Subject: Power window regulator for the left front door

Hello,

We need a power window regulator for the left front door of a new passenger car. It raises and lowers the side glass while the driver holds the switch, and the glass must stay wherever it stops. We will take 100,000 a year and aim to pay no more than 18 euros each, motor included.

The pane weighs 5 kg and is held by two M6 bolts 475 mm apart near its lower edge. We can set their spacers to your depth. It has to travel at least 430 mm, in no more than 4 seconds on 12 V, and stay level within 1 degree. The seals drag with about 20 N. A pane that has stuck or frozen must be freed with at least 200 N. With the power off, nobody should be able to push the glass down with 250 N.

The unit bolts to the inner door panel with M6 x 10 bolts, driven from the cabin side, into threads on your unit. The panel is not yet pierced, so send us your hole pattern. Behind the panel's mounting face you have 65 mm of depth. In front of it, through an opening under the trim, you have 30 mm. The complete unit should weigh no more than 2.4 kg.

The door harness ends in a two-pole housing, 15.3 x 10.3 mm, with 6.3 mm receptacles at 7 mm pitch. The circuit has a 30 A fuse and the switch reverses the polarity. There is no control unit in the door.

Rain runs down inside the door, and the temperature there goes from -30 to 80 °C. The drive has to survive being held against its stop by a driver who keeps pressing the switch.

Please send us a proposal with your calculations.

Regards,
Door systems purchasing

The designer's answer:

**What the pane asks of the drive**

The pane weighs 49 N and the seals add 20 N, so the running lift is 69 N. Freeing a stuck pane takes 200 N, but only for a moment near stall. These are separate duties: the motor is rated for the first and the metal is sized for the second. Holding 250 N without power is a third case, and it decides the gearing.

**Keeping a wide pane level**

The glass bolts are 475 mm apart, so the pane wants support near both ends. Two vertical rails with a cable would do that, but they need two long guides, pulleys and a tensioned cable, which works against 18 euros. A single swinging arm is cheapest. Its ball, however, wanders 113 mm along the pane on an arm of our length. Even when centred, that tips the pane with 49 N x 57 mm = 2.8 N m.

I choose crossed arms. The lift arm is 345 mm long from pivot to ball. An equalizer crosses it at the middle, and all four segments are 172.5 mm. The equalizer's upper ball runs in a short fixed channel level with the main pivot, so its lower ball always stands as high as the lift arm's ball. Both carry the glass channel.

A 250 mm arm would need to swing 59 degrees either side of level for 430 mm, and its two balls would then stand only 128 mm apart. The 345 mm arm swings from 50.9 degrees below level to 39.5 above. That gives 345 x (sin 50.9 + sin 39.5) = 487 mm, and the balls never come closer than 218 mm.

**Layers behind the panel**

The arms, the sector and two channels must pass one another in 65 mm. The sector runs just behind the base plate. The equalizer is split into halves on opposite faces of the lift arm, joined by a 22 mm journal through it. The upper half reaches the fixed channel near the panel, and the lower half reaches the glass channel behind everything else.

Pressed steps in the 2.3 mm arms set these levels and also stiffen the sheet. At stall the lift arm's root carries 116 N m. On a section 52 mm deep that is 116,000 / (2.3 x 52² / 6) = 112 MPa, against 355 MPa yield.

**Gearing that holds without a brake**

The motor gives 0.08 N m at 3900 rpm on 72 W. A one-start worm drives a 65-tooth wheel, and a 9-tooth pinion drives a sector cut to a 116-tooth circle. The pinion turns at 60 rpm.

About 43 % of the torque passes the worm, so the running lift with the arm level is 0.08 x 65 x 0.43 x 12.9 / 0.345 = 84 N. An 80-tooth sector would be smaller, but even with the balance spring it would lift only 72 N, which leaves 3 N for friction in the linkage.

The worm's lead angle is 4.4 degrees. The glass's weight presses the shaft's flat tip onto a steel thrust pad, which brakes it. Thread and pad together lock at a friction of about 0.058 (0.077 x 5.2 / (5.37 + 1.5)). A two-start worm would be more efficient but would need about 0.12, which greased acetal on steel cannot promise.

**A spring that carries part of the glass**

A spiral spring of 15 x 2 mm strip sits on the main pivot. Lowering the glass winds it. It gives 2.4 N m with the glass up, 5.1 with the arm level and 8.5 with the glass down. At level that adds 5.1 / 0.345 = 15 N of lift. It is never slack, so both ends stay hooked.

**Holding the pinion against the sector**

At a 9 N m stall the tooth load is about 1000 N, or 1064 N along the line of action. On an axle held only in the gear housing it would act 27 mm out: 1064 x 27.2 / 33.7 mm³ = 860 MPa in a 7 mm axle. So the base plate has a drawn cup, open where the sector enters, and its floor carries the axle's tip. Supported at both ends, the axle sees about 170 MPa.

Uncut lands at the sector's ends stop the pinion. Rubber blocks between worm wheel and drive disk soften that blow.

**Water in the door**

The gear housing is black PBT with 30 % glass, moulded round the axle. Its cover is laser-transparent PBT, welded through a 1 mm rim, which saves screws and a gasket. One O-ring seals the pinion's hub and another its bore. A flat gasket seals the motor, and a membrane vent evens out the pressure. Base, arms and channels are zinc plated.

**Processes for 100,000 a year**

- **Base and arms:** pressed from coil, with sloped walls. Holes are pierced after forming, so that they stay in place.
- **Channels:** punched and roll formed to one section, 19 x 11 x 1.2 mm.
- **Sector:** blanked, teeth shaved, rim case-hardened. The hub stays soft for its weld to the lift arm.
- **Pivot, journal and ball studs:** cold headed.
- **Pinion:** cold-forged from case-hardening steel and hardened like the sector's rim. Teeth and drive square come out of one die, where cutting them from bar would take several operations. Hub, bore and gland are turned, and the seal land is ground after hardening. A sintered pinion would cost less, but its teeth would not bear a held stall, as the weak spots show.
- **Worm wheel:** moulded in acetal, then hobbed, because helical teeth do not draw straight out of a mould.

**Bought parts**

These are the motor with its thermal breaker, the shaft bush, O-rings, clip, washer, vent, inserts, screws, weld nuts, plug, terminals and the tape that holds the lead to the motor. The breaker protects a motor that is held at its stop, without electronics.

**Order of assembly**

1. Weld the sector to the lift arm, the journal to the lower equalizer, the tab to the glass channel, and the nuts to base and fixed channel. Plate them.
2. Grease the lift arm's ring, pass the journal through and stake the upper equalizer, with both stud holes pinned in line. Rivet the studs and snap on the sliders.
3. Build the gear motor: thrust pad, bush, gasket and motor with its worm, then wheel, damper, disk, pinion and cover. Run the thrust screw in until it touches and back it off a quarter turn.
4. Stake the spring into the pivot's slot and put the pivot through base, sector and arm. Stake the pivot, then wind and hook the spring.
5. Screw on the gear motor from behind the base, slide on the channels and form their stops.

**Check against the brief**

- **Travel, 430 mm:** met, 487 mm.
- **Time, 4 s:** met, 3.2 s for the full stroke at 60 rpm.
- **Running lift, 69 N:** met by calculation, 98 N at the worst position, with spring and before linkage friction.
- **Freeing force, 200 N:** met by calculation, 9 x 12.9 / 0.345 = 336 N with the arm level, where it is least, before linkage friction. Less the pane's 49 N, that is 287 N. A hot motor gives less, so 80 °C needs a test.
- **Level within 1 degree:** met. Play and arm tolerance add up to about 1.5 mm over 218 mm, or 0.4 degrees. One degree is 3.8 mm, which leaves 2.3 mm for the fixed channel's height on your panel.
- **Holding 250 N:** to be tested. With the pane's own 49 N it puts 299 x 0.345 / 12.9 = 8.0 N m on the pinion, below stall, but locking depends on friction staying above about 0.058. So does a pane that stays where it stops, which needs a vibration test.
- **Depth:** met, 54 of 65 mm behind the mounting face and 25 of 30 mm in front.
- **Mass, 2.4 kg:** met, 2.15 kg.
- **Fixings and plug:** met, except for the opening in your hole pattern. Base and fixed channel have six M6 weld nuts, at (-360.5, 0), (-138.5, 0), (-4.9, -53.9), (-1.1, 54.1), (115.3, -66.1) and (119.6, 57.9) mm forward and up from the main pivot. The opening's outline still has to be drawn. Bolts over 12 mm long would reach the sector. The glass channel has holes 475 mm apart, one of them slotted, and its back is 41.6 mm behind the mounting face. The plug's shroud is 15.6 x 10.6 mm for your 15.3 x 10.3 mm housing, with 6.3 mm blades at 7 mm.
- **Fuse, 30 A:** to be tested. The motor draws about 24 A near stall on 12 V, but a winding at -30 °C draws about 24 / 0.8 = 30 A. The breaker must be matched to open before the fuse.
- **Held stalls:** to be tested. By calculation the pinion's hardened teeth see 2150 MPa and first yield at about 3300 MPa.
- **Rain and -30 to 80 °C:** to be tested. The pinion is bare steel and first needs a finish against rust.
- **Price:** not costed, which must be done against your 18 euros before release. Pressed sheet, the welded cover and the lack of electronics serve it, while a hardened pinion adds to it.

The weak spots are still open. Every driver who keeps pressing the switch brings the stall load onto the pinion's teeth. In a sintered pinion the contact stress would be an estimated 1600 to 2000 MPa, above first yield. Solid steel is stiffer and sees more: 1064 N on the sector's 4 mm is 266 N/mm, and where one pair of teeth carries it all, on a combined radius of 2.08 mm, that makes √(266 x 113,000 / (3.14 x 2.08)) = 2150 MPa. A case of 60 HRC yields at about 2000 MPa, so under such a contact it first gives way at about 1.67 x 2000 = 3300 MPa. Its endurance limit is only about 1500 MPa, though, so please tell us how many stalls it must bear. Near the pinion's base circle, where two pairs share the load, the flank curves more tightly and the stress is less sure, so stall cycling has to prove the teeth. The acetal wheel has little margin at 80 °C and needs stall cycling hot. At stall the journal's lugs press on the upper equalizer's slots at about the sheet's yield stress, so some bedding-in is possible there. The lugs must sit further out on the journal. The main pivot runs greased in 2 mm of sheet. The sliders have no spring against rattle. Wear and noise must be checked on both. If the pane is curved, the balls let its channel tilt about 14 degrees, but the arm tips stay in one plane and the arms must flex for the rest. That needs the pane's radius from you and a trial in the first door.

To the buyer: please do not release the regulator for production until its pinion and worm wheel have passed stall cycling and the other open points are closed.

design.py (build123d, millimetres) builds the pieces and their assembly, and ends with product, the parts list, where each made piece names the folder of its shop programs. Its other words: bodies: what moves as one, the first standing still; joins: how the copies of a body hold; joints: a tree, each at 0 in the pose drawn; stops: copies that meet at the end of a range; loops: pins that close a linkage; couples: gears, screws, belts and cables; springs: their two ends; cables: drawn only; order: each copy with the way it comes from, and how far; show: about six seconds of the product at work; stands: false if it is held, hung or bolted down; mounted: what a wall, door or bench holds; part_of: the larger machine; in_place: wound, tied or threaded where it sits; carries: the load of its use; yearly: how many are made in a year; spec: the ratings, loads, sizes and flows of such a product; lead: screwed in along its way; tolerances: datums, sizes and fits that matter, by piece. Part 1 of 2:

FILE: design.py
"""Cross-arm power window regulator. Flat pieces lie in XY, with +Z toward the inner door panel."""
from math import acos, asin, atan2, copysign, cos, degrees, dist, pi, radians, sin, tan

from build123d import *


# An outline is a belt laid anticlockwise round circles (x, y, r); r is negative in a hollow.
# Symmetric outlines list their lower half. An emboss is outlined by the middle of its wall.

# Linkage
LINK, ARM_ANGLE = 172.5, 42
SWING_UP, SWING_DOWN = 81.5, 8.9  # until the pinion meets the sector's lands: a stroke of 487
GLASS_LEAN = 8  # the door's run channels lean to the rear
SLIP, PLAY, END_PLAY, TOOL_HOLE = 0.15, 0.2, 0.3, 6.5
M5, M5_CLEAR, M6, M6_CLEAR = 5, 5.5, 6, 6.6

# Base plate
BASE_TILT, LEDGE_R, WELL_R = -2, 40.5, 21.5
EARS = [(-3, -54), (117.5, -62)]
HORN, HORN_ROOT = (-25.5, -31.5, 1.9), (-25, -47, -8)  # the spring hooks on here
BASE_SIDE = [(-25.5, -27.3, -2.2), HORN, HORN_ROOT, (*EARS[0], 13), (43, -64, -32), (58, -77, -46), (*EARS[1], 13)]
BASE_END = [(133.5, -56, -3), (134, -50, 2.5), (137, -44, -3.5), (166, 0, 7.5), (137.5, 47, -7)]
BASE = [(0, 0, 35), *BASE_SIDE, *BASE_END, *[(x, -y, r) for x, y, r in reversed(BASE_SIDE)]]
TRAY = [(2, 0, 35), (52, -63, -42), (126, 16, 63), (200, -37, 10)]
WINDOW_X, WINDOW, WINDOW_RIM = 52.5, (25, 12.5), [(41, -4.5, 5), (64, -4.5, 5)]
RUB_PAD = [(105.5, 21, 3), (104, 29, 3)]
BASE_T, TRAY_DEPTH, LEDGE_Z = 2, 8, 2.5
WELL_DEPTH, PAD_DEPTH, RIM_HEIGHT = 1.5, 1.2, 1.5
CUP_R, CUP_DEPTH, CUP_WINDOW = 16.5, 11.5, (11.5, 24)  # carries the axle's tip
WELD_NUT = (10, 10, 5)  # DIN 928, for M6 x 10 door bolts; one over 12 long would meet the sector

# Lift arm
ARM = [(-5, 0, 26.5), (138, -83, -60), (170, 14, 40), (215, -98.5, -80), (320, 14.5, 30), (2 * LINK, 0, 9)]
ARM_PANEL = [(-3, 0, 21.5), (133, -6.5, 5)]
ARM_FLANKS = [(303, 0, -6.5), (207, -12.5, 6), (186, -42, 6), (420, -50, 6)]
ARM_TIP, RING_R, ARM_HOLES = [(362, 0, 41)], 18, (43, 297)
ARM_T, ARM_STEP, RING_HEIGHT = 2.3, 3, 3.2

# Equalizer halves
EQ_HOLES = [(51, TOOL_HOLE), (146, 5.5)]
EQ_TIP, BEAD_TIP, PANEL_TIP = (LINK, 0, 8.5), (152, 0, 5.3), (135, 0, 2.5)
UPPER = [(0, 0, 20), (-12.7, -11.5, 3), (8, -20.5, -6), (18, -11.5, 6), EQ_TIP]
UPPER_BEAD = [(-8, 0, 28), (21, -19, -5), BEAD_TIP]
UPPER_PANEL = [(0, 0, -20), (22, -7, 3), PANEL_TIP]
LOWER = [(0, 0, 22.5), (20, -27.5, -10), EQ_TIP]
LOWER_BEAD, LOWER_PANEL = [(35, -8.5, 4.5), BEAD_TIP], [(37, -6.5, 2.5), PANEL_TIP]
LOWER_PAD_R = 25.5  # bears on the back of the lift arm
EQ_T, BEAD_HEIGHT, BEAD_R = ARM_T, 1.5, 1.7

# Sector and pinion
MODULE, SECTOR_TEETH, SECTOR_AXIS = 2, 116, 25
SECTOR_T, GAPS, BACKLASH = 4, range(-12, 19), 0.15
SECTOR_R, RIM_R = MODULE * (SECTOR_TEETH / 2 + 1), 99
LAND_R = SECTOR_R + 1.5
SECTOR = [(0, 0, 25), (-133, -174.5, -194), (55, -97.1, 8), (0, 0, LAND_R), (52.5, 97.4, 9)]
SECTOR_WINDOWS = [[(36, 10, 4), (94.5, 10, 4), (0, 0, RIM_R), (50, 81, 4), (16.5, 37, 4)],
                  [(25, -30, 4), (58, -75.5, 4), (0, 0, RIM_R), (94, -15, 4), (35, -15, 4)]]
SECTOR_HOLE, SECTOR_HOLE_D = (47, 93), 6  # leaves a web of one thickness
PINION_TEETH, PINION_SHIFT, PINION_R = 9, 0.5, 11.7
SECTOR_RATIO = SECTOR_TEETH / PINION_TEETH
CENTRES = MODULE * ((SECTOR_TEETH + PINION_TEETH) / 2 + PINION_SHIFT)

# Spring, main pivot and centre journal
SPRING_T, HOOK_R, HOOK_LEG, LAST_R, PIVOT_D = 2, 3, 11, 26, 16
COILS = [x for turn in range(5) for x in (-11.5 - 3.2 * turn, 9.5 + 2.4 * turn)]  # where the wound strip crosses X
SPRING_W, SPRING_Z = 15, 5.2
SPRING_PRELOAD = 35  # degrees of wind left with the glass shut
SLOT_W, SLOT_ANGLE = SPRING_T + SLIP, degrees(asin(HOOK_R / (-COILS[0] - HOOK_R)))
SLOT_LIP, PIVOT_TOP = (6, 0.7, 0.9), SPRING_Z + SPRING_W + 1
PIVOT_FLANGE, JOURNAL_D, SQUARE, STAKE = (24, 4), 22, (11, 11, 1.5), (16, 1.5)
LUG_R, LUG_W, LUG_ARC, LUG_DENT = 6, 3.2, 92, (1.4, 1.5)
LUG_HEAD, SPIGOT_D = (0.4, 0.5), 15

# Channels, studs and sliders
RAIL_W, RAIL_GAP, RAIL_NOSE, CRIMP_L = 19, 10, 10, 3
RAIL_H, RAIL_T = 11, 1.2
FIXED_X, FIXED_L, FIXED_HOLES, FIXED_STOP = -369.5, 240, (9, 231), 215
FIXED_LIPS, STOP_L, STOP_H = (16, 211), 4, 2
GLASS_X, GLASS_L, GLASS_LIPS = -367, 495, (23, 472)
GLASS_HOLES, GLASS_HOLE, GLASS_SLOT = (10, 485), 7.5, 10.5  # for the glass's M6 bolts
TAB_X, TAB_W, TAB_CORNER, SPOT_PITCH, SPOT = 295.5, 19, 6, 9, (4, 0.15)
TAB_T, TAB_R, TAB_PATH = 2, 3, [(-7, 0), (13, 0), (23, -10), (32, -10)]
BALL_D, NECK_D, TAIL_D, STUD_HEAD = 10, 7.5, 5.5, (8, 1.5)
SLIDER, GREASE_HOLES = (14, 16.2, 8.3), (9, 11)
SOCKET_D, SOCKET_FLOOR, THROAT_D = BALL_D + 0.1, 1, BALL_D - 0.4  # the throat snaps over the ball

# Steep flanks keep two or three teeth in mesh, and a thin steel thread leaves the plastic teeth thick
WORM_MODULE, WHEEL_TEETH, WORM_PITCH_D, WHEEL_BACKLASH = 0.8, 65, 10.4, 0.1
WORM_FLANK, GROOVE_ROOT = 14.5, 1.1
WORM_L, WORM_END, WORM_END_D, WORM_CHAMFER = 18, 2, 8.2, 0.4
SHAFT_D, KNURL, WORM_BORE = 5, (5.1, 10), 5.02  # the worm is a sleeve, pressed over a knurl up to a shoulder
SHOULDER_D, FORK_GROOVE = 8, (6, 3, 15)  # a fork in the groove takes the press's force off the motor's bearings
LEAD_ANGLE = asin(WORM_MODULE / WORM_PITCH_D)
LEAD = pi * WORM_MODULE / cos(LEAD_ANGLE)
WHEEL_R = WHEEL_TEETH * LEAD / (2 * pi)
WHEEL_LEAD = 2 * pi * WHEEL_R / tan(LEAD_ANGLE)
WORM_D, WORM_ROOT_D = WORM_PITCH_D + 2 * WORM_MODULE, WORM_PITCH_D - 2.5 * WORM_MODULE
WHEEL_TOOTH = GROOVE_ROOT + (WORM_PITCH_D - WORM_ROOT_D) * tan(radians(WORM_FLANK)) - WHEEL_BACKLASH
WORM_X, WORM_Z = WHEEL_R + WORM_PITCH_D / 2, 16

# Gear housing, about the axle, with heights from the base's floor
DRAFT, WALL = 1, 2.5
DRUM_R, HUB_D, RIBS, RIB = 31.3, 14, 8, (1.4, 3)
FEET, FOOT_R = [(-2, 36), (2, -36), (41.5, -1.5)], 6
MOTOR_Y, BOX_Y, BOX = 43, 26, (46, 30)
MOTOR_SCREWS, BOSS_Y, BOSS_D = 51, 30, 8
VENT, VENT_R, VENT_CAP = (43, 12), 6, (13, 2.5)
TUBE = [(0, -31.8), (5, -31.5), (5.8, -19.5), (8.3, -12.5), (8.3, 19), (9, 20), (9, 27), (0, 27)]
VENT_BLOCK = [(16, 20), (38, 20), (38, 12), (48, 12), (48, 20), (52, 20), (52, 27), (16, 27)]
WEB = [(-12, -27), (-1, -37), (5, -38), (22, -20), (30, -29), (35, -29), (45.3, -13), (48, 2), (48, 12), (45, 21), (-3, 38), (-12, 27)]
WEB_SLOT_AT, WEB_SLOT = (41.3, -12), (7, 2.4, 75)
CHAMBER_R, CEILING_Z, HUB_Z = 28.4, 22, (21.5, 29)
COVER_R, COVER_Z, COVER_T, COVER_RIM_T = 30.4, 0.5, 2, 1  # the rim is thin, to pass the laser's beam
WELD_RIB = (1.6, 0.4)  # the cover lies on it, and sinks by half its height as it melts
VENT_BORE, VENT_Z, AIRWAY = 7, 23, 2.4
INSERT, INSERT_SEAT, FOOT_BORE = (6.4, 9.5), 11, 4  # the hole that an M5 heat-set insert asks for, with room for its melt
BUSH, BUSH_Y, PILOT_D = (8, 6), -18, 13.2  # the bush is captive between its shoulder and the worm
THRUST_PAD, PAD_T, PAD_Y, PAD_POCKET = 5.5, 1, -19, 3  # square, so that the shaft's flat end brakes on it
THRUST_SCREW_L, SHAFT_FLOAT = 10, 0.2  # the screw is run in until it touches, then backed off a quarter turn

AXLE_D, AXLE_Z, AXLE_HEAD, AXLE_DIMPLE, AXLE_CHAMFER = 7, -15.5, (8.5, 2), (3, 0.6), 0.5
CLIP_Z, CLIP, WASHER = -10.9, (6, 12, 0.7), (AXLE_D + 0.1, 13, 0.5)
GROOVE_TOP = CLIP_Z + CLIP[2] + 0.05
PINION_Z, PINION_BORE, DRIVE_SQUARE = -9.5, AXLE_D + 0.12, (13, 13, 2)
SEAL_D, SEAL_Z, CORD = 27, (-0.5, 5), 2
GLAND_D, GLAND_TOP, PINION_FLANGE_D = 30.5, 5.8, 29.8
AXLE_CORD, AXLE_GLAND = 1.5, (9.6, 2.2)
LEAD_IN = (0.45, 1.25)  # 20 degrees, on each edge that an O-ring passes (ISO 3601-2)
SHORT_LEAD_IN = (0.25, 0.7)  # 20 degrees too: out of the clip's groove, and into the pinion's gland
LEAD_IN_R = 0.5  # blends the axle's lead-ins
DISK_Z, DISK_T, DISK_R = 6.6, 2.5, 24
DISK_LUG, DISK_LUG_TOP, DISK_ROOT = (14.5, 22.3), 11, 1.5 * DISK_T
DISK_RELIEF, DISK_FILLET = 3.1, 1.5
WHEEL_Z, WHEEL_W, WHEEL_BORE_R, WHEEL_HOLE = 9.4, 10, 22.8, AXLE_D + PLAY
PINION_TOP = WHEEL_Z - 0.1
DAMPER_RADII, DAMPER_Z = (9, 13, 22.1), (11.7, 18.4)

# Motor and lead
CAN, CAN_L, CAN_CAP, FLANGE_T = (40, 29), 62, (11, 5), 2
BRUSH_HOLDER, BRUSH_POCKET = (38, 22), (39, 23)
WIRE_WAY, WIRE_WAY_DEPTH = [(0, -8.5, 2.5), (23, -8, 2.5)], 10.5  # from the outlet to the brushes, inside the gasket
GASKET_T, GASKET_SEAT, GASKET_DEPTH = 2, (44, 28), 1.55  # the flange seats on the rim round it
MOTOR_SCREW_D, SCREW_PILOT = 3.5, (2.9, 11.7)
SLEEVE_D, OUTLET, TAPED = 5, (24, -8), (21.2, -8)
BAND_Z, BAND_T = (41, 58), 0.4
SLEEVE_RUN = [(160, 137, 128), (114, 176, 150), (67, 193, 175), (0, 195, 176), (-78, 199, 180)]  # x, y, heading
PLUG, PLUG_AT, PLUG_TILT, PLUG_RIM = (31, 18, 13), (-107, 192), 12, (0.7, 2)
POLE_PITCH, BLADE, TERMINAL_Z = 7, (0.8, 6.3), 4  # DIN 46244 blades
SHROUD = (15.6, 10.6, 12)  # takes a 15.3 x 10.3 housing with two DIN 46340 receptacles

# Depths from the back of the base's floor
SECTOR_Z = -WELL_DEPTH - PLAY - SECTOR_T
ARM_Z = SECTOR_Z - ARM_T - ARM_STEP
TIP_Z = ARM_Z - 2 * ARM_STEP
JOURNAL_Z, JOURNAL_L = ARM_Z - END_PLAY / 2, ARM_T + RING_HEIGHT + END_PLAY
UPPER_Z = JOURNAL_Z + JOURNAL_L - BEAD_HEIGHT
UPPER_TIP_Z = UPPER_Z + EQ_T
RAIL_STANDOFF = TRAY_DEPTH + BASE_T - RAIL_H - UPPER_TIP_Z  # brings the fixed channel level with the base's ears
SLIDER_Z = RAIL_STANDOFF + RAIL_H / 2
BALL_Z = SLIDER_Z + SLIDER[2] / 2 - SOCKET_FLOOR - SOCKET_D / 2

LOW = (Align.CENTER, Align.CENTER, Align.MIN)
MOTOR_SEAT = Pos(CENTRES, 0) * Rot(Z=-BASE_TILT)
WORM_AXIS = Plane((WORM_X, 0, WORM_Z), x_dir=(1, 0, 0), z_dir=(0, 1, 0))


def whole(half):
    return half + [(x, -y, *r) for x, y, *r in reversed(half) if y]


# Embosses: outline, level round it, its own level, slope of the wall, inside radius
BASE_FORM = [([(0, 0, LEDGE_R)], TRAY_DEPTH, LEDGE_Z, 55, 2),
             (whole(TRAY), TRAY_DEPTH, 0, 55, BASE_T),
             ([(0, 0, WELL_R)], 0, -WELL_DEPTH, 40, BASE_T),
             (whole(WINDOW_RIM), 0, RIM_HEIGHT, 40, BASE_T),
             *[([(x, side * y, r) for x, y, r in RUB_PAD], 0, -PAD_DEPTH, 35, BASE_T) for side in (1, -1)],
             ([(CENTRES, 0, CUP_R)], 0, -CUP_DEPTH, 48, 3)]
ARM_FORM = [(whole(ARM_PANEL), 0, ARM_STEP, 50, ARM_T),
            ([(LINK, 0, RING_R)], 0, RING_HEIGHT, 55, ARM_T),
            (whole(ARM_FLANKS), 0, -ARM_STEP, 45, ARM_T),
            (ARM_TIP, -ARM_STEP, -2 * ARM_STEP, 50, ARM_T)]
UPPER_FORM = [(whole(UPPER_BEAD), 0, BEAD_HEIGHT, 42, BEAD_R),
              (whole(UPPER_PANEL), BEAD_HEIGHT, 0, 42, BEAD_R)]
LOWER_FORM = [([(0, 0, LOWER_PAD_R)], 0, JOURNAL_Z - EQ_T - TIP_Z, 45, EQ_T),
              (whole(LOWER_BEAD), 0, -BEAD_HEIGHT, 42, BEAD_R),
              (whole(LOWER_PANEL), -BEAD_HEIGHT, 0, 42, BEAD_R)]


def polar(r, angle):
    return Vector(r * cos(angle), r * sin(angle))


def tangent(a, b):
    """The ends of a belt's straight run from circle a to circle b."""
    normal = atan2(b[1] - a[1], b[0] - a[0]) - acos((a[2] - b[2]) / dist(a[:2], b[:2]))
    return [Vector(x, y) + polar(r, normal) for x, y, r in (a, b)]


def belt(circles, grow=0):
    circles = [(x, y, r + grow) for x, y, r in circles]
    with BuildSketch() as outline:
        if len(circles) == 1:
            with Locations(circles[0][:2]):
                Circle(circles[0][2])
        else:
            runs = [tangent(a, b) for a, b in zip(circles, circles[1:] + circles[:1])]
            with BuildLine():
                for (start, end), (following, _) in zip(runs, runs[1:] + runs[:1]):
                    Line(start, end)
                    TangentArc(end, following, tangent=end - start)
            make_face()
    return outline.sketch


def die_form(outline, embosses, t, lift):
    """All that lies under a pressing's back (lift 0) or under its face (lift t)."""
    box = belt(outline).bounding_box()
    with BuildPart() as form:
        with Locations((box.center().X, 0, embosses[0][1] + lift - 15)):
            Box(box.size.X + 180, box.size.Y + 90, 30)
        for circles, start, end, slope, radius in embosses:
            up, run = copysign(1, end - start), 1 / tan(radians(slope))
            grow = up * (lift - t / 2) * tan(radians(slope / 2)) - abs(end - start) / 2 * run
            with BuildPart(mode=Mode.PRIVATE) as tool:
                for z in (start - 0.2 * up, end):
                    with BuildSketch(Plane.XY.offset(z + lift)):
                        add(belt(circles, grow + abs(end - z) * run))
                loft(ruled=True)
                crest, foot = (lift, t - lift)[::int(up)]
                fillet(tool.edges().group_by(Axis.Z)[-1 if up > 0 else 0], radius + crest)
            add(tool.part, mode=Mode.ADD if up > 0 else Mode.SUBTRACT)
            fillet(form.edges(Select.NEW), radius + foot)
    return form.part


def pressing(outline, embosses, t):
    with BuildPart() as sheet:
        extrude(belt(outline), 15, both=True)
        add(die_form(outline, embosses, t, t), mode=Mode.INTERSECT)
        add(die_form(outline, embosses, t, 0), mode=Mode.SUBTRACT)
    return sheet.part


def tooth_gap(module, teeth, pitch_r, thinning, shift=0, pressure=radians(20)):
    """One gap between involute teeth, with a round root, centred on +X."""
    base, deep, top = pitch_r * cos(pressure), pitch_r + module * (shift - 1), pitch_r + module * (shift + 1.8)
    half = (pi / 2 - 2 * shift * tan(pressure)) / teeth + thinning / (2 * pitch_r) - tan(pressure) + pressure
    radii = [max(base, deep) + (top - max(base, deep)) * (k / 5) ** 2 for k in range(6)]
    flank = [polar(r, half + tan(acos(base / r)) - acos(base / r)) for r in radii]
    foot = flank[0].normalized() * deep
    with BuildSketch() as gap:
        with BuildLine():
            TangentArc((deep - module / 4, 0), foot, tangent=(0, 1))
            if deep < base:
                Line(foot, flank[0])
            Spline(flank)
            Line(flank[-1], (flank[-1].X, 0))
            mirror(about=Plane.XZ)
        make_face()
    return gap.sketch


def turned(profile):
    """A solid of revolution about Z, from (radius, z) corners."""
    with BuildPart() as body:
        with BuildSketch(Plane.XZ):
            Polygon(*profile, align=None)
        revolve(axis=Axis.Z)
    return body.part


def ring(bore, d, length):
    return turned([(bore / 2, 0), (d / 2, 0), (d / 2, length), (bore / 2, length)])


def rivet_head(d, height, z):
    return turned([(0, z - height), (d / 2 - height, z - height), (d / 2, z - height / 3), (d / 2, z), (0, z)])


def flatted(d, across):
    with BuildSketch() as section:
        Circle(d / 2)
        Rectangle(d, across, mode=Mode.INTERSECT)
        fillet(section.vertices().filter_by(lambda v: abs(v.Y) > 1), 4)
    return section.sketch


def lobed(d, across):
    """A flatted round with a lobe that reaches under the lead's outlet."""
    with BuildSketch() as section:
        add(flatted(d, across))
        add(belt(WIRE_WAY, (d - BRUSH_POCKET[0]) / 2))
    return section.sketch


def square_hole(size):
    with BuildSketch() as hole:
        RectangleRounded(size[0] + SLIP, size[1] + SLIP, size[2])
    return hole.sketch


def base_holes():
    with BuildSketch() as holes:
        with Locations(MOTOR_SEAT):  # the sector enters the cup here
            Circle(CUP_WINDOW[1])
            Circle(CUP_WINDOW[0], mode=Mode.SUBTRACT)
        Circle(LAND_R + 1, mode=Mode.INTERSECT)
        fillet(holes.vertices().filter_by(lambda v: abs(v.Y) > 1), 1.5 * BASE_T)
        Circle((PIVOT_D + PLAY) / 2)
        with Locations((WINDOW_X, 0)):
            RectangleRounded(*WINDOW, BASE_T)
        with Locations(MOTOR_SEAT):
            Circle((AXLE_D + SLIP) / 2)
            with Locations(*FEET):
                Circle(M5_CLEAR / 2)
        with Locations(*whole(EARS)):
            Circle(M6_CLEAR / 2)
    return holes.sketch


def make_base_plate():
    with BuildPart() as base:
        add(pressing(BASE, BASE_FORM, BASE_T))
        extrude(base_holes(), 15, both=True, mode=Mode.SUBTRACT)
    return base.part


def arm_holes():
    with BuildSketch() as holes:
        add(square_hole(SQUARE), rotation=BASE_TILT + SLOT_ANGLE - ARM_ANGLE)
        for x, d in [(LINK, JOURNAL_D + PLAY), (2 * LINK, TAIL_D + SLIP), *[(x, TOOL_HOLE) for x in ARM_HOLES]]:
            with Locations((x, 0)):
                Circle(d / 2)
    return holes.sketch


def make_lift_arm():
    with BuildPart() as arm:
        add(pressing(whole(ARM), ARM_FORM, ARM_T))
        extrude(arm_holes(), 15, both=True, mode=Mode.SUBTRACT)
    return arm.part


def lug_slots(grow=0):
    with BuildSketch() as pair:
        with BuildLine(mode=Mode.PRIVATE):
            arc = CenterArc((0, 0), LUG_R, -LUG_ARC / 2, LUG_ARC)
        with PolarLocations(0, 2):
            SlotArc(arc, LUG_W + 2 * grow)
    return pair.sketch


def spigot_hole():
    return belt([(0, 0, (SPIGOT_D + SLIP) / 2)])


def equalizer_holes(key):
    with BuildSketch() as holes:
        add(key)
        for x, d in [*EQ_HOLES, (LINK, TAIL_D + SLIP)]:
            with Locations((x, 0)):
                Circle(d / 2)
    return holes.sketch


def make_upper_equalizer():
    with BuildPart() as arm:
        add(pressing(whole(UPPER), UPPER_FORM, EQ_T))
        extrude(equalizer_holes(lug_slots()), 15, both=True, mode=Mode.SUBTRACT)
    return arm.part


def make_lower_equalizer():
    with BuildPart() as arm:
        add(pressing(whole(LOWER), LOWER_FORM, EQ_T))
        extrude(equalizer_holes(spigot_hole()), 15, both=True, mode=Mode.SUBTRACT)
    return arm.part

def make_sector(shift=0):
    pitch = 360 / SECTOR_TEETH
    with BuildPart() as sector:
        with BuildSketch():
            add(belt(SECTOR))
            with BuildSketch(mode=Mode.SUBTRACT):  # the uncut lands at both ends stand proud of the teeth
                Polygon((0, 0), *[polar(2 * LAND_R, radians(k * pitch)) for k in (GAPS[0], GAPS[-1])], align=None)
                Circle(SECTOR_R, mode=Mode.SUBTRACT)
            with Locations(*[Rot(Z=k * pitch) for k in GAPS]):
                add(tooth_gap(MODULE, SECTOR_TEETH, SECTOR_R - MODULE, BACKLASH, shift), mode=Mode.SUBTRACT)
            for window in SECTOR_WINDOWS:
                add(belt(window), mode=Mode.SUBTRACT)
            add(square_hole(SQUARE), rotation=BASE_TILT + SLOT_ANGLE - SECTOR_AXIS, mode=Mode.SUBTRACT)
            with Locations(SECTOR_HOLE):
                Circle(SECTOR_HOLE_D / 2, mode=Mode.SUBTRACT)
        extrude(amount=SECTOR_T)
    return sector.part

def make_main_pivot(staked=True):
    shoulder = SECTOR_Z + SECTOR_T
    with BuildPart() as pivot:
        with Locations((0, 0, BASE_T - WELL_DEPTH)):
            Cylinder(PIVOT_FLANGE[0] / 2, PIVOT_FLANGE[1], align=LOW)
        with BuildSketch(Plane.XY.offset(shoulder)):
            Circle(PIVOT_D / 2)
        extrude(amount=PIVOT_TOP - shoulder)
        with Locations((0, 0, SPRING_Z)):
            Box(2 * PIVOT_D, SLOT_W, PIVOT_TOP, align=LOW, mode=Mode.SUBTRACT)
        if staked:  # the slot's lips are driven over the spring
            for apart, mode in ((SLOT_W - SLOT_LIP[1], Mode.ADD), (2 * SLOT_W, Mode.SUBTRACT)):
                with Locations((0, 0, PIVOT_TOP - SLOT_LIP[2])), GridLocations(0, apart, 1, 2):
                    Box(*SLOT_LIP, align=LOW, mode=mode)
        with BuildSketch(Plane.XY.offset(shoulder)):  # keys sector and arm
            RectangleRounded(*SQUARE)
        extrude(amount=-SECTOR_T - ARM_T)
        add(rivet_head(*STAKE, SECTOR_Z - ARM_T))
    return pivot.part


def make_centre_journal():
    with BuildPart() as journal:
        Cylinder(JOURNAL_D / 2, JOURNAL_L, align=LOW)
        for z, grow, height in ((JOURNAL_L, 0, EQ_T), (JOURNAL_L + EQ_T, *LUG_HEAD)):  # two lugs, staked until they fill their slots
            with BuildSketch(Plane.XY.offset(z)):
                add(lug_slots(grow), rotation=90)
            extrude(amount=height)
        for end in (-LUG_ARC / 2, LUG_ARC / 2):  # the punch's points drive their ends home
            with Locations((0, 0, z + height - LUG_DENT[1])), PolarLocations(LUG_R, 2, 90 + end):
                Cone(0.4, *LUG_DENT, align=LOW, mode=Mode.SUBTRACT)
        with Locations((0, 0, -EQ_T)):  # centres the lower equalizer
            Cylinder(SPIGOT_D / 2, EQ_T, align=LOW)
    return journal.part


def spring_path():
    """The strip's centre line: through the pivot's slot, clockwise outward, and round the base's horn."""
    along = polar(1, radians(SLOT_ANGLE))
    hook = (*HORN[:2], HOOK_R)
    tail = tangent((COILS[-1] - LAST_R, 0, -LAST_R), hook)
    leg = tangent(hook, (*HORN_ROOT[:2], HORN_ROOT[2] + SPRING_T / 2))
    with BuildLine() as path:
        inner = Line(along * (PIVOT_D / 2 - 1), along * (COILS[0] + HOOK_R) * along.X)
        TangentArc(inner @ 1, (COILS[0], 0), tangent=-along)
        for start, end in zip(COILS, [(x, 0) for x in COILS[1:]] + tail[:1]):
            TangentArc((start, 0), end, tangent=(0, -start))
        Line(*tail)
        TangentArc(tail[1], leg[0], tangent=tail[1] - tail[0])
        Line(leg[0], leg[0] + (leg[1] - leg[0]).normalized() * HOOK_LEG)
    return path.wire()


def make_spiral_spring():
    path = spring_path()
    with BuildPart() as spring:
        with BuildSketch(Plane(path @ 0, x_dir=(0, 0, 1), z_dir=path % 0)):
            Rectangle(SPRING_W, SPRING_T)
        sweep(path=path)
    return spring.part


def channel(length, lips):
    """A C section along X, its back on z = 0."""
    with BuildPart() as rail:
        with BuildSketch(Plane.YZ), Locations((0, RAIL_H / 2)):
            RectangleRounded(RAIL_W, RAIL_H, 2 * RAIL_T)
            RectangleRounded(RAIL_W - 2 * RAIL_T, RAIL_H - 2 * RAIL_T, RAIL_T, mode=Mode.SUBTRACT)
            Rectangle(RAIL_GAP, RAIL_H, align=(Align.CENTER, Align.MIN), mode=Mode.SUBTRACT)
        extrude(amount=length)
        for end, lip in zip((0, length), lips):
            with Locations((end, 0, RAIL_H - 2 * RAIL_T)):
                Box(2 * abs(lip - end), RAIL_W, RAIL_H, align=LOW, mode=Mode.SUBTRACT)
            for side in (1, -1):  # a 45 degree corner of the flat strip, carried round the bend
                with BuildLine(mode=Mode.PRIVATE):
                    y = side * (RAIL_W - RAIL_T) / 2
                    across = FilletPolyline((end, side * RAIL_NOSE / 2, RAIL_T / 2), (end, y, RAIL_T / 2), (end, y, RAIL_H),
                                            radius=1.5 * RAIL_T)
                for run in (0.1, 2, 3, 4, 5, RAIL_H + 1):
                    point, way = (f(run / across.length) for f in (across.position_at, across.tangent_at))
                    with BuildSketch(Plane(point, x_dir=(1, 0, 0), z_dir=way)):
                        Rectangle(2 * run, 1.5 * RAIL_T)
                loft(ruled=True, mode=Mode.SUBTRACT)
    return rail.part


def make_fixed_channel(staked=True):
    with BuildPart() as rail:
        add(channel(FIXED_L, FIXED_LIPS))
        with Locations(*[(x, 0) for x in FIXED_HOLES]):
            Hole(M6_CLEAR / 2)
        if staked:  # lanced from the back once the slider is in; its square edge stops the slider under the lips
            for z, mode in ((RAIL_T, Mode.ADD), (0, Mode.SUBTRACT)):
                with BuildSketch(Plane.XZ), Locations((FIXED_STOP, z)):
                    Polygon((0, 0), (STOP_L, 0), (0, STOP_H), align=None)
                extrude(amount=RAIL_W / 2 - 3, both=True, mode=mode)
    return rail.part


def make_glass_channel(staked=True):
    lip = (RAIL_W - RAIL_GAP) / 2 - RAIL_T
    with BuildPart() as rail:
        add(channel(GLASS_L, GLASS_LIPS))
        with BuildSketch():
            with Locations((GLASS_HOLES[0], 0)):
                Circle(GLASS_HOLE / 2)
            with Locations((GLASS_HOLES[1], 0)):
                SlotOverall(GLASS_SLOT, GLASS_HOLE)
        extrude(amount=RAIL_T, mode=Mode.SUBTRACT)
        with Locations((TAB_X, 0, RAIL_T)), GridLocations(SPOT_PITCH, 0, 2, 1):  # dents of the tab's two welds
            Cylinder(SPOT[0] / 2, 2 * SPOT[1], mode=Mode.SUBTRACT)
        if staked:  # the lips' ends are driven down once the sliders are in
            for z, mode in ((RAIL_H - RAIL_T, Mode.SUBTRACT), (RAIL_H - 2 * RAIL_T, Mode.ADD)):
                with Locations((GLASS_L / 2, 0, z)), GridLocations(GLASS_LIPS[1] - GLASS_LIPS[0] - CRIMP_L, RAIL_GAP + lip, 2, 2):
                    Box(CRIMP_L, lip, RAIL_T, align=LOW, mode=mode)
    return rail.part


def make_glass_tab():
    with BuildPart() as tab:
        with BuildLine(Plane.YZ):
            FilletPolyline(*TAB_PATH, radius=TAB_R + TAB_T / 2)
        with BuildSketch(Plane.XZ.offset(-TAB_PATH[0][0])):
            Rectangle(TAB_W, TAB_T)
        sweep()
        fillet(tab.edges().filter_by(Axis.Z).group_by(Axis.Y)[-1], TAB_CORNER)
    return tab.part


def make_ball_stud():
    with BuildPart() as stud:
        with BuildSketch(Plane.XZ):
            with Locations((0, BALL_Z)):
                Circle(BALL_D / 2)
            Rectangle(NECK_D, BALL_Z, align=(Align.CENTER, Align.MIN))
            Rectangle(TAIL_D, ARM_T, align=(Align.CENTER, Align.MAX))
            split(bisect_by=Plane.YZ)
        revolve(axis=Axis.Z)
        add(rivet_head(*STUD_HEAD, -ARM_T))
    return stud.part


def make_slider():
    length, width, height = SLIDER
    floor = height / 2 - SOCKET_FLOOR
    throat = floor - SOCKET_D / 2 * (1 + cos(asin(THROAT_D / SOCKET_D)))
    with BuildPart() as slider:
        with BuildSketch():
            RectangleRounded(length, width, 2)
        extrude(amount=height / 2, both=True, taper=DRAFT)
        levels = slider.edges().group_by(Axis.Z)
        chamfer(levels[0] + levels[-1], 0.7)
        with BuildSketch(Plane.XZ):  # a closed socket, with a flared mouth that leads the ball in and lets it tilt
            with BuildLine():
                RadiusArc((0, floor), (THROAT_D / 2, throat), SOCKET_D / 2)
                Polyline((THROAT_D / 2, throat), (SOCKET_D / 2 + 0.15, -height / 2), (0, -height / 2), (0, floor))
            make_face()
        revolve(axis=Axis.Z, mode=Mode.SUBTRACT)
        with GridLocations(*GREASE_HOLES, 2, 2):
            Hole(1.1)
    return slider.part


def motor_face():
    """The face where the motor's flange meets the housing."""
    wall = (BOX[0] - BRUSH_POCKET[0]) / 2
    with BuildSketch() as face:
        add(flatted(*BOX))
        SlotCenterToCenter(MOTOR_SCREWS, BOSS_D)
        add(belt([*WIRE_WAY, (MOTOR_SCREWS / 2, 0, BOSS_D / 2 - wall)], wall))
    return face.sketch


def worm_room(thread_d):
    """What the side core leaves: gasket seat, brush pocket, worm bore, bush seat, pad pocket, screw holes and the breather's passage."""
    floor, seat = BOX_Y + WALL, BUSH[0] / 2 - 0.02
    with BuildPart() as room:
        add(turned([(0, -MOTOR_Y), (thread_d / 2, -MOTOR_Y), (thread_d / 2, BUSH_Y), (seat, BUSH_Y), (seat, BUSH_Y + BUSH[1] - 0.5),
                    (WORM_D / 2 + 0.25, BUSH_Y + BUSH[1]), (PILOT_D / 2, floor - 3), (PILOT_D / 2, floor), (0, floor)]))
        for section, y, depth in ((square_hole((THRUST_PAD + PLAY, THRUST_PAD + PLAY, PAD_T)), BUSH_Y, PAD_POCKET),
                                  (flatted(*BRUSH_POCKET), MOTOR_Y, MOTOR_Y - floor),
                                  (belt(WIRE_WAY), MOTOR_Y, WIRE_WAY_DEPTH)):
            with BuildSketch(Plane.XY.offset(y)):
                add(section)
            extrude(amount=-depth, taper=DRAFT)
        with BuildSketch(Plane.XY.offset(MOTOR_Y)):
            add(lobed(*GASKET_SEAT))
        extrude(amount=-GASKET_DEPTH)
        with BuildSketch(Plane.XY.offset(MOTOR_Y)), GridLocations(MOTOR_SCREWS, 0, 2, 1):  # for 3.5 tapping screws
            Circle(SCREW_PILOT[0] / 2)
        extrude(amount=-SCREW_PILOT[1], taper=DRAFT / 2)
        with Locations((VENT[0] - WORM_X, 0, VENT[1] + 2)):
            Cone(AIRWAY / 2, AIRWAY / 2 + 0.3, floor - VENT[1] - 2, align=LOW)
        with Locations(((PILOT_D + AIRWAY) / 2 - 0.3, 0, floor)):  # lets air past the motor's bearing boss
            Cylinder(AIRWAY / 2, 12)
    return WORM_AXIS * room.part


def make_gear_housing(thread_d=M5):
    top, seam = CEILING_Z + WALL, COVER_Z + COVER_RIM_T
    rib, mouth = CHAMBER_R + WELD_RIB[0], seam + WELD_RIB[1]
    parting = Plane.XY.offset(WORM_Z)
    with BuildPart() as housing:
        for end in (top, mouth):  # drum
            with BuildSketch(parting):
                Circle(DRUM_R)
            extrude(amount=end - WORM_Z, taper=DRAFT)
        fillet(housing.edges().sort_by(Axis.Z)[-1], WALL)
        with BuildSketch(Plane.XY.offset(top)):
            Circle(HUB_D / 2)
        extrude(amount=HUB_Z[1] - top, taper=5)
        fillet(housing.edges(Select.LAST).sort_by(Axis.Z)[0], 1)
        with BuildSketch(*[Plane.XZ.rotated((0, 0, a)) for a in range(0, 180, 360 // RIBS)]), Locations((0, top)):
            Trapezoid(2 * DRUM_R - 6, RIB[1], 8, align=(Align.CENTER, Align.MIN))
        extrude(amount=RIB[0] / 2, both=True)
        for section, y in ((flatted(*BOX), BOX_Y), (motor_face(), BOSS_Y)):  # brush box and screw lugs
            with BuildPart():
                with BuildSketch(WORM_AXIS.offset(y)):
                    add(section)
                extrude(amount=MOTOR_Y - y)
                for lean in (DRAFT, -DRAFT):
                    split(bisect_by=Plane((0, y, WORM_Z), z_dir=(0, 1, tan(radians(lean)))))
        add(WORM_AXIS * turned(TUBE))
        with BuildSketch(parting):  # block over the breather's passage
            Polygon(*VENT_BLOCK, align=None)
        extrude(amount=2.4, both=True)
        with BuildSketch(parting):  # a web ties the feet and the worm tube to the drum
            Polygon(*WEB, align=None)
            with Locations(WEB_SLOT_AT):
                SlotOverall(*WEB_SLOT, mode=Mode.SUBTRACT)
        extrude(amount=-WALL)
        with BuildSketch(parting), Locations(*FEET):
            Circle(FOOT_R)
        extrude(amount=-WORM_Z, taper=DRAFT)
        for end in (VENT_Z, WORM_Z - 4):
            with BuildSketch(parting), Locations(VENT):
                Circle(VENT_R)
            extrude(amount=end - WORM_Z, taper=DRAFT)
        Cylinder(COVER_R + PLAY, mouth, align=LOW, mode=Mode.SUBTRACT)
        with Locations((0, 0, seam)):  # weld rib
            Cylinder(rib, WELD_RIB[1], align=LOW)
        with BuildPart(mode=Mode.SUBTRACT) as chamber:
            add(turned([(0, seam), (CHAMBER_R, seam), (CHAMBER_R - 0.4, CEILING_Z),
                        (HUB_D / 2, CEILING_Z), (HUB_D / 2 - 1, HUB_Z[0]), (0, HUB_Z[0])]))
            fillet(chamber.edges().group_by(Axis.Z)[-1].sort_by(SortBy.LENGTH)[-1], 1)
        add(worm_room(thread_d), mode=Mode.SUBTRACT)
        Hole(AXLE_D / 2)  # moulded round the axle's knurl
        with Locations(*FEET):  # seats for M5 heat-set inserts
            Cone(INSERT[0] / 2 + 0.05, INSERT[0] / 2 - 0.05, INSERT_SEAT, align=LOW, mode=Mode.SUBTRACT)
            Cone(FOOT_BORE / 2 + 0.3, FOOT_BORE / 2, WORM_Z, align=LOW, mode=Mode.SUBTRACT)
        with BuildSketch(parting.offset(-2)), Locations(VENT):
            Circle(VENT_BORE / 2)
        extrude(amount=VENT_Z, taper=-DRAFT, mode=Mode.SUBTRACT)
    return housing.part


def make_gear_cover():
    (flare, run), top = LEAD_IN, GLAND_TOP - COVER_Z
    with BuildPart() as cover:
        Cylinder(CHAMBER_R - 0.1, COVER_T, align=LOW)  # centres it in the chamber
        Cylinder(GLAND_D / 2 + COVER_T, top, align=LOW)
        fillet(cover.edges(Select.NEW).filter_by(GeomType.CIRCLE), 1)
        Cylinder(COVER_R, COVER_RIM_T, align=LOW)
        add(turned([(0, COVER_T), (GLAND_D / 2, COVER_T), (GLAND_D / 2, top - run), (GLAND_D / 2 + flare, top), (0, top)]),
            mode=Mode.SUBTRACT)  # gland for the 27 x 2 O-ring
        Hole(SEAL_D / 2 + 0.3)
    return cover.part


def axle_point(stock=0):
    """The point that leads the 7 x 1.5 O-ring on; it lies beyond the axle's seat in the base."""
    (flare, run), r = LEAD_IN, AXLE_D / 2 + stock
    return [(0, AXLE_Z), (r - flare, AXLE_Z), (r, AXLE_Z + run), (r, CLIP_Z)]


def axle_land():
    """The land for seal and gears, with the lead-in that lifts the O-ring out of the clip's groove."""
    (flare, run), r = SHORT_LEAD_IN, AXLE_D / 2
    return [(r - flare, GROOVE_TOP), (r, GROOVE_TOP + run), (r, HUB_Z[1])]


def make_axle():
    point, land = axle_point(), axle_land()
    groove = [(CLIP[0] / 2, CLIP_Z), (CLIP[0] / 2, GROOVE_TOP)]  # for a DIN 6799 clip, which bears on the square flank
    with BuildPart() as axle:
        with BuildSketch(Plane.XZ):
            with BuildLine():
                FilletPolyline(*point, radius=LEAD_IN_R)
                Polyline(point[-1], *groove, land[0])
                FilletPolyline(*land, radius=LEAD_IN_R)
                Polyline(land[-1], (0, HUB_Z[1]), point[0])
            make_face()
        revolve(axis=Axis.Z)
        with Locations((0, 0, HUB_Z[1])):
            Cylinder(AXLE_HEAD[0] / 2, AXLE_HEAD[1], align=LOW)
        chamfer(axle.edges().sort_by(Axis.Z)[-1], AXLE_CHAMFER)
        with Locations((0, 0, HUB_Z[1] + AXLE_HEAD[1] - AXLE_DIMPLE[1])):
            Cone(0.5, AXLE_DIMPLE[0] / 2, AXLE_DIMPLE[1], align=LOW, mode=Mode.SUBTRACT)
    return axle.part


def pinion_hub(stock=0):
    """The seal land with its lead-in, and the flange that keeps the 27 x 2 O-ring in."""
    (flare, run), (low, high), land = LEAD_IN, SEAL_Z, SEAL_D / 2
    return [(land - flare, low), (land + stock, low + run), (land + stock, high), (PINION_FLANGE_D / 2, high), (PINION_FLANGE_D / 2, DISK_Z)]


def pinion_bore():
    """The bore, which runs in the gearbox's grease, and the gland for the 7 x 1.5 O-ring at its wet end."""
    bore, gland, floor = PINION_BORE / 2, AXLE_GLAND[0] / 2, PINION_Z + AXLE_GLAND[1]
    flare, run = SHORT_LEAD_IN
    return [(bore, PINION_TOP), (bore, floor), (gland, floor), (gland, PINION_Z + run), (gland + flare, PINION_Z)]


def make_pinion():
    with BuildPart() as pinion:
        with BuildSketch(Plane.XY.offset(PINION_Z)):
            Circle(PINION_R)
            with PolarLocations(0, PINION_TEETH):
                add(tooth_gap(MODULE, PINION_TEETH, MODULE * PINION_TEETH / 2, BACKLASH, PINION_SHIFT), mode=Mode.SUBTRACT)
        extrude(amount=SEAL_Z[0] - PINION_Z)
        add(turned([(0, SEAL_Z[0]), *pinion_hub(), (0, DISK_Z)]))
        with BuildSketch(Plane.XY.offset(DISK_Z)):
            RectangleRounded(*DRIVE_SQUARE)
        extrude(amount=PINION_TOP - DISK_Z)
        add(turned([(0, PINION_TOP), *pinion_bore(), (0, PINION_Z)]), mode=Mode.SUBTRACT)
    return pinion.part


def disk_notch():
    """What a lug leaves open in the disk, with the relief beside its bend."""
    relief, out = DISK_LUG[0] - DISK_RELIEF, DISK_LUG[1] + DISK_RELIEF
    with BuildSketch() as notch:
        Polygon((relief, -DISK_ROOT - DISK_T), (DISK_LUG[0], -DISK_ROOT - DISK_T), (DISK_LUG[0], -DISK_ROOT),
                (out, -DISK_ROOT), (out, DISK_LUG_TOP), (relief, DISK_LUG_TOP), align=None)
        fillet({*notch.vertices().group_by(Axis.X)[0], *notch.vertices().group_by(Axis.Y)[0]}, DISK_FILLET)
    return notch.sketch


def make_drive_disk():
    with BuildPart() as lug:
        with BuildLine(Plane.YZ):
            bend = JernArc((-DISK_ROOT, DISK_T / 2), (1, 0), DISK_ROOT, 90)
            Line(bend @ 1, (0, DISK_LUG_TOP))
        with BuildSketch(Plane.XZ.offset(DISK_ROOT)), Locations((DISK_LUG[0], 0)):
            Rectangle(DISK_LUG[1] - DISK_LUG[0], DISK_T, align=Align.MIN)
        sweep()
    with BuildPart() as disk:
        with BuildSketch():
            Circle(DISK_R)
            with PolarLocations(0, 3):
                add(disk_notch(), mode=Mode.SUBTRACT)
            add(square_hole(DRIVE_SQUARE), mode=Mode.SUBTRACT)
        extrude(amount=DISK_T)
        with PolarLocations(0, 3):
            add(lug.part)
    return disk.part


def make_damper():
    bore, web, rim = DAMPER_RADII
    with BuildPart() as damper:
        add(ring(2 * web, 2 * rim, DAMPER_Z[1] - DAMPER_Z[0]))
        fillet(damper.edges().group_by(Axis.Z)[-1], 1.5)
        with BuildSketch(), PolarLocations(bore, 6):  # slots that grip the disk's lugs and the wheel's ribs in turn
            Rectangle(rim, DISK_T - 0.2, align=(Align.MIN, Align.CENTER))
        extrude(amount=DAMPER_Z[1], mode=Mode.SUBTRACT)
        add(ring(2 * bore, 2 * web + 1, WALL))  # a thin ring links the six blocks
    return damper.part

def make_worm_wheel(hobbed=True):  # the helical teeth are hobbed, as no mould here turns them out
    tip, web, twist = WHEEL_R + WORM_MODULE, WHEEL_W / 2 - WALL, 360 * WHEEL_W / WHEEL_LEAD
    with BuildSketch(Plane.XY.offset(-WHEEL_W / 2)) as teeth:
        Circle(tip)
        with PolarLocations(0, WHEEL_TEETH, -twist / 2):
            add(tooth_gap(WORM_MODULE, WHEEL_TEETH, WHEEL_R, LEAD / 2 - WHEEL_TOOTH, 0, radians(WORM_FLANK)), mode=Mode.SUBTRACT)
    with BuildPart() as wheel:
        if hobbed:
            add(Solid.extrude_linear_with_rotation(teeth.sketch.face(), (0, 0, 0), (0, 0, WHEEL_W), twist))
        else:
            Cone(tip + 0.02, tip - 0.08, WHEEL_W)
        with BuildSketch(Plane.XY.offset(-WHEEL_W / 2)):
            Circle(WHEEL_BORE_R)
        extrude(amount=WHEEL_W - WALL, taper=DRAFT, mode=Mode.SUBTRACT)
        for end in (WHEEL_Z, HUB_Z[0] - 0.2):
            with BuildSketch(Plane.XY.offset(web)):
                Circle(HUB_D / 2)
            extrude(amount=end - WORM_Z - web, taper=DRAFT)
        fillet(wheel.edges().filter_by_position(Axis.Z, web - 0.01, web + 0.01), 0.7)
        for start, height in ((DISK_LUG[0], WHEEL_W - WALL), (HUB_D / 2 - 1, 4)):  # ribs; lower where the damper's ring passes
            with BuildSketch(Plane.XY.offset(web)), PolarLocations(start, 3, 60):
                Rectangle(WHEEL_BORE_R + 1 - start, DISK_T + 0.2, align=(Align.MIN, Align.CENTER))
            extrude(amount=-height, taper=DRAFT)
        Hole(WHEEL_HOLE / 2)
    return wheel.part


def make_worm():
    root, top = WORM_ROOT_D / 2, WORM_D / 2 + 0.1
    wide = GROOVE_ROOT / 2 + (top - root) * tan(radians(WORM_FLANK))
    with BuildPart() as groove:
        with BuildLine():
            Helix(LEAD, LEAD, root)
        with BuildSketch(Plane.XZ):
            Polygon((root, -GROOVE_ROOT / 2), (top, -wide), (top, wide), (root, GROOVE_ROOT / 2), align=None)
        sweep(is_frenet=True)
    with BuildPart() as worm:
        Cylinder(WORM_D / 2, WORM_L)
        for turn in range(-4, 4):
            add(Pos(Z=turn * LEAD) * groove.part, mode=Mode.SUBTRACT)
        Cylinder(WORM_END_D / 2, WORM_L + 2 * WORM_END)
        Hole(WORM_BORE / 2)
        chamfer(worm.edges(Select.LAST).sort_by(Axis.Z)[-1], WORM_CHAMFER)
    return worm.part


def make_thrust_pad():
    with BuildPart() as pad:
        with BuildSketch():
            RectangleRounded(THRUST_PAD, THRUST_PAD, PAD_T)
        extrude(amount=PAD_T)
    return pad.part


def make_motor_gasket():
    with BuildPart() as gasket:
        with BuildSketch():
            add(lobed(*[size - 0.5 for size in GASKET_SEAT]))
            add(lobed(*[size + 0.5 for size in BRUSH_POCKET]), mode=Mode.SUBTRACT)
        extrude(amount=GASKET_T)
    return gasket.part


# Bought parts
def make_motor():
    nose = MOTOR_Y - BOX_Y - WALL
    with BuildPart() as motor:
        extrude(flatted(*CAN), CAN_L)
        fillet(motor.edges().group_by(Axis.Z)[-1], 3)
        Cylinder(CAN_CAP[0] / 2, CAN_L + CAN_CAP[1], align=LOW)
        fillet(motor.edges().group_by(Axis.Z)[-1], 2)
        with BuildSketch():
            add(motor_face())
            with GridLocations(MOTOR_SCREWS, 0, 2, 1):
                Circle((MOTOR_SCREW_D + 0.5) / 2, mode=Mode.SUBTRACT)
        extrude(amount=FLANGE_T)
        with Locations(OUTLET):  # sealed outlet with both terminals
            Cylinder(SLEEVE_D / 2 + 1, 2 * FLANGE_T, align=LOW)
        extrude(flatted(*BRUSH_HOLDER), 1 - nose)  # brush holder, its arm to the outlet, and bearing boss
        extrude(lobed(*BRUSH_HOLDER), 1 - WIRE_WAY_DEPTH)
        with Locations((0, 0, -nose - 3)):
            Cylinder(PILOT_D / 2 - 0.05, nose, align=LOW)
            Cylinder(SHOULDER_D / 2 + 0.02, nose, align=LOW, mode=Mode.SUBTRACT)
    return motor.part


def make_motor_shaft():
    tip, shoulder, end = PAD_Y + SHAFT_FLOAT, WORM_L / 2 + WORM_END, MOTOR_Y - 3.1
    with BuildPart() as shaft:
        Cylinder(KNURL[0] / 2, KNURL[1])
        chamfer(shaft.edges().sort_by(Axis.Z)[0], 0.1)
        add(turned([(0, tip), (SHAFT_D / 2, tip), (SHAFT_D / 2, shoulder), (SHOULDER_D / 2, shoulder), (SHOULDER_D / 2, end), (0, end)]))
        chamfer(shaft.edges().sort_by(Axis.Z)[0], 0.25)
        with Locations((0, 0, FORK_GROOVE[2])):
            add(ring(FORK_GROOVE[0], SHOULDER_D, FORK_GROOVE[1]), mode=Mode.SUBTRACT)
    return shaft.part


def make_band():
    with BuildSketch() as wrapped:
        add(flatted(*CAN))
        add(belt([(*TAPED, SLEEVE_D / 2), (9, -3, 10)]))
    with BuildPart() as band:
        with BuildSketch():
            offset(wrapped.sketch, BAND_T)
            add(wrapped.sketch, mode=Mode.SUBTRACT)
        extrude(amount=BAND_Z[1] - BAND_Z[0])
    return band.part


def make_plug():
    length, width, height = PLUG
    with BuildPart() as plug:
        with BuildSketch():
            RectangleRounded(width - 2, height - 2, 1)
        extrude(amount=length)
        with BuildSketch(Plane.XY.offset(length / 2)):
            RectangleRounded(width, height, 1)
        extrude(amount=length / 2)
        for z, grow in ((0, 2 * PLUG_RIM[0] - 2), (length - PLUG_RIM[1], 2 * PLUG_RIM[0])):  # a rim at each end
            with BuildSketch(Plane.XY.offset(z)):
                RectangleRounded(width + grow, height + grow - 2 * PLUG_RIM[0], 1)
            extrude(amount=PLUG_RIM[1])
        with BuildSketch(Plane.YZ):  # catch for the harness's latch
            Polygon((height / 2, 19), (height / 2 + 2, 19), (height / 2, 25), align=None)
        extrude(amount=2, both=True)
        with Locations((0, height / 2, 2)), GridLocations(9, 0, 2, 1):
            Box(1, 3, length - 4, align=LOW)
        with Locations((0, 0, length - SHROUD[2])):
            Box(*SHROUD, align=LOW, mode=Mode.SUBTRACT)
        with GridLocations(POLE_PITCH, 0, 2, 1):
            Box(4, BLADE[1], 14, align=LOW, mode=Mode.SUBTRACT)
            Box(*BLADE, length, align=LOW, mode=Mode.SUBTRACT)
            with Locations((0, -height / 2, 10.5)):  # windows for the terminals' lances
                Box(2.4, height - 2, 5, mode=Mode.SUBTRACT)
    return plug.part


def make_terminal():
    with BuildPart() as terminal:
        Box(4, 4, 10, align=LOW)
        Box(*BLADE, 24, align=LOW)
        with BuildSketch(Plane.YZ):  # lance
            Polygon((-3.6, 4), (0, 4), (0, 9), (-3, 9), align=None)
        extrude(amount=1, both=True)
    return terminal.part


def make_breather():
    with BuildPart() as cap:
        Cylinder(VENT_CAP[0] / 2, VENT_CAP[1], align=LOW)
        fillet(cap.edges().sort_by(Axis.Z)[-1], 1)
        with Locations((0, 0, VENT_CAP[1])), PolarLocations(VENT_CAP[0] / 2 - 1.5, 8):  # air slots over the membrane
            Box(1.5, 1.2, 2, mode=Mode.SUBTRACT)
        add(ring(VENT_BORE - 3, VENT_BORE - 0.1, -5))
    return cap.part


def make_weld_nut():
    with BuildPart() as nut:
        Box(*WELD_NUT, align=LOW)
        Hole(M6 / 2)
    return nut.part


def pan_screw(d, length, head_d, head_h):
    with BuildPart() as screw:
        Cylinder(head_d / 2, head_h, align=LOW)
        fillet(screw.edges().sort_by(Axis.Z)[-1], head_h / 2)
        with Locations((0, 0, -length)):
            Cylinder(d / 2, length, align=LOW)
        with Locations((0, 0, head_h)), PolarLocations(0, 2, 0, 180):
            Box(d, d / 5, head_h, mode=Mode.SUBTRACT)
    return screw.part


def make_mounting_screw():
    return pan_screw(M5, 12, 9.5, 3.7)


def make_motor_screw():
    return pan_screw(MOTOR_SCREW_D, 13, 6.6, 2.9)


def make_thrust_screw():
    with BuildPart() as screw:
        with Locations((0, 0, -THRUST_SCREW_L)):
            Cylinder(M5 / 2, THRUST_SCREW_L, align=LOW)
        chamfer(screw.edges().filter_by(GeomType.CIRCLE), 0.5)
        with BuildSketch():
            RegularPolygon(1.25, 6, major_radius=False)
        extrude(amount=-3, mode=Mode.SUBTRACT)
    return screw.part


def make_insert():
    return ring(M5, INSERT[0], -INSERT[1])


def make_tip_bush():
    return ring(SHAFT_D + 0.04, BUSH[0] + 0.04, BUSH[1])


def make_o_ring(bore=SEAL_D, cord=CORD):
    with BuildPart() as seal:
        Torus((bore + cord) / 2, cord / 2)
    return seal.part


def make_axle_seal():
    return make_o_ring(AXLE_D, AXLE_CORD)


def make_seal_washer():
    return ring(*WASHER)


def make_retaining_clip():
    with BuildPart() as clip:
        add(ring(*CLIP))
        with Locations((CLIP[1] / 2, 0)):
            Box(CLIP[1], 0.85 * CLIP[0], CLIP[1], mode=Mode.SUBTRACT)
    return clip.part


# Places in the door. The gears are turned into mesh for the arm's angle.
CROSS = polar(LINK, radians(180 + ARM_ANGLE))
DOOR = Pos(Z=RAIL_W / 2 - 2 * CROSS.Y) * Rot(X=90)
FLIP = Rot(X=180)
AT_BASE = DOOR * Rot(Z=BASE_TILT)
AT_CROSS = DOOR * Pos(CROSS) * Rot(Z=-ARM_ANGLE)
AT_LIFT_STUD = DOOR * Pos(2 * CROSS.X, 2 * CROSS.Y, TIP_Z) * FLIP
AT_LOWER_STUD = DOOR * Pos(0, 2 * CROSS.Y, TIP_Z) * FLIP
AT_UPPER_STUD = DOOR * Pos(2 * CROSS.X, 0, UPPER_TIP_Z)
AT_STUDS = [AT_LIFT_STUD, AT_LOWER_STUD, AT_UPPER_STUD]
AT_FIXED = DOOR * Pos(FIXED_X, 0, TRAY_DEPTH + BASE_T) * FLIP
AT_NUTS = [*[AT_FIXED * Pos(x, 0, RAIL_T) for x in FIXED_HOLES], *[AT_BASE * Pos(*ear, TRAY_DEPTH) * FLIP for ear in whole(EARS)]]
AT_GLASS = DOOR * Pos(GLASS_X, 2 * CROSS.Y, TIP_Z - RAIL_STANDOFF - RAIL_H)
AT_SPRING = AT_BASE * Pos(Z=SPRING_Z + SPRING_W / 2)
AT_GEARS = AT_BASE * MOTOR_SEAT * Pos(Z=BASE_T)
AT_WORM = AT_GEARS * WORM_AXIS.location
AT_MOTOR = AT_WORM * Pos(Z=MOTOR_Y)
SLEEVE_Z = BASE_T + WORM_Z - OUTLET[1]
AT_PLUG = DOOR * Pos(*PLUG_AT, SLEEVE_Z) * Rot(Z=PLUG_TILT - 90) * Rot(X=90)
PINION_TURN = BASE_TILT - (SECTOR_AXIS - BASE_TILT) * SECTOR_RATIO
AT_OUTPUT = AT_GEARS * Rot(Z=PINION_TURN)


def at(place, x=0, y=0, z=0):
    return list((place * Pos(x, y, z)).position)


if __name__ == "__main__":
    slider, stud, nut, terminal = make_slider(), make_ball_stud(), make_weld_nut(), make_terminal()
    insert, mounting_screw, motor_screw = make_insert(), make_mounting_screw(), make_motor_screw()
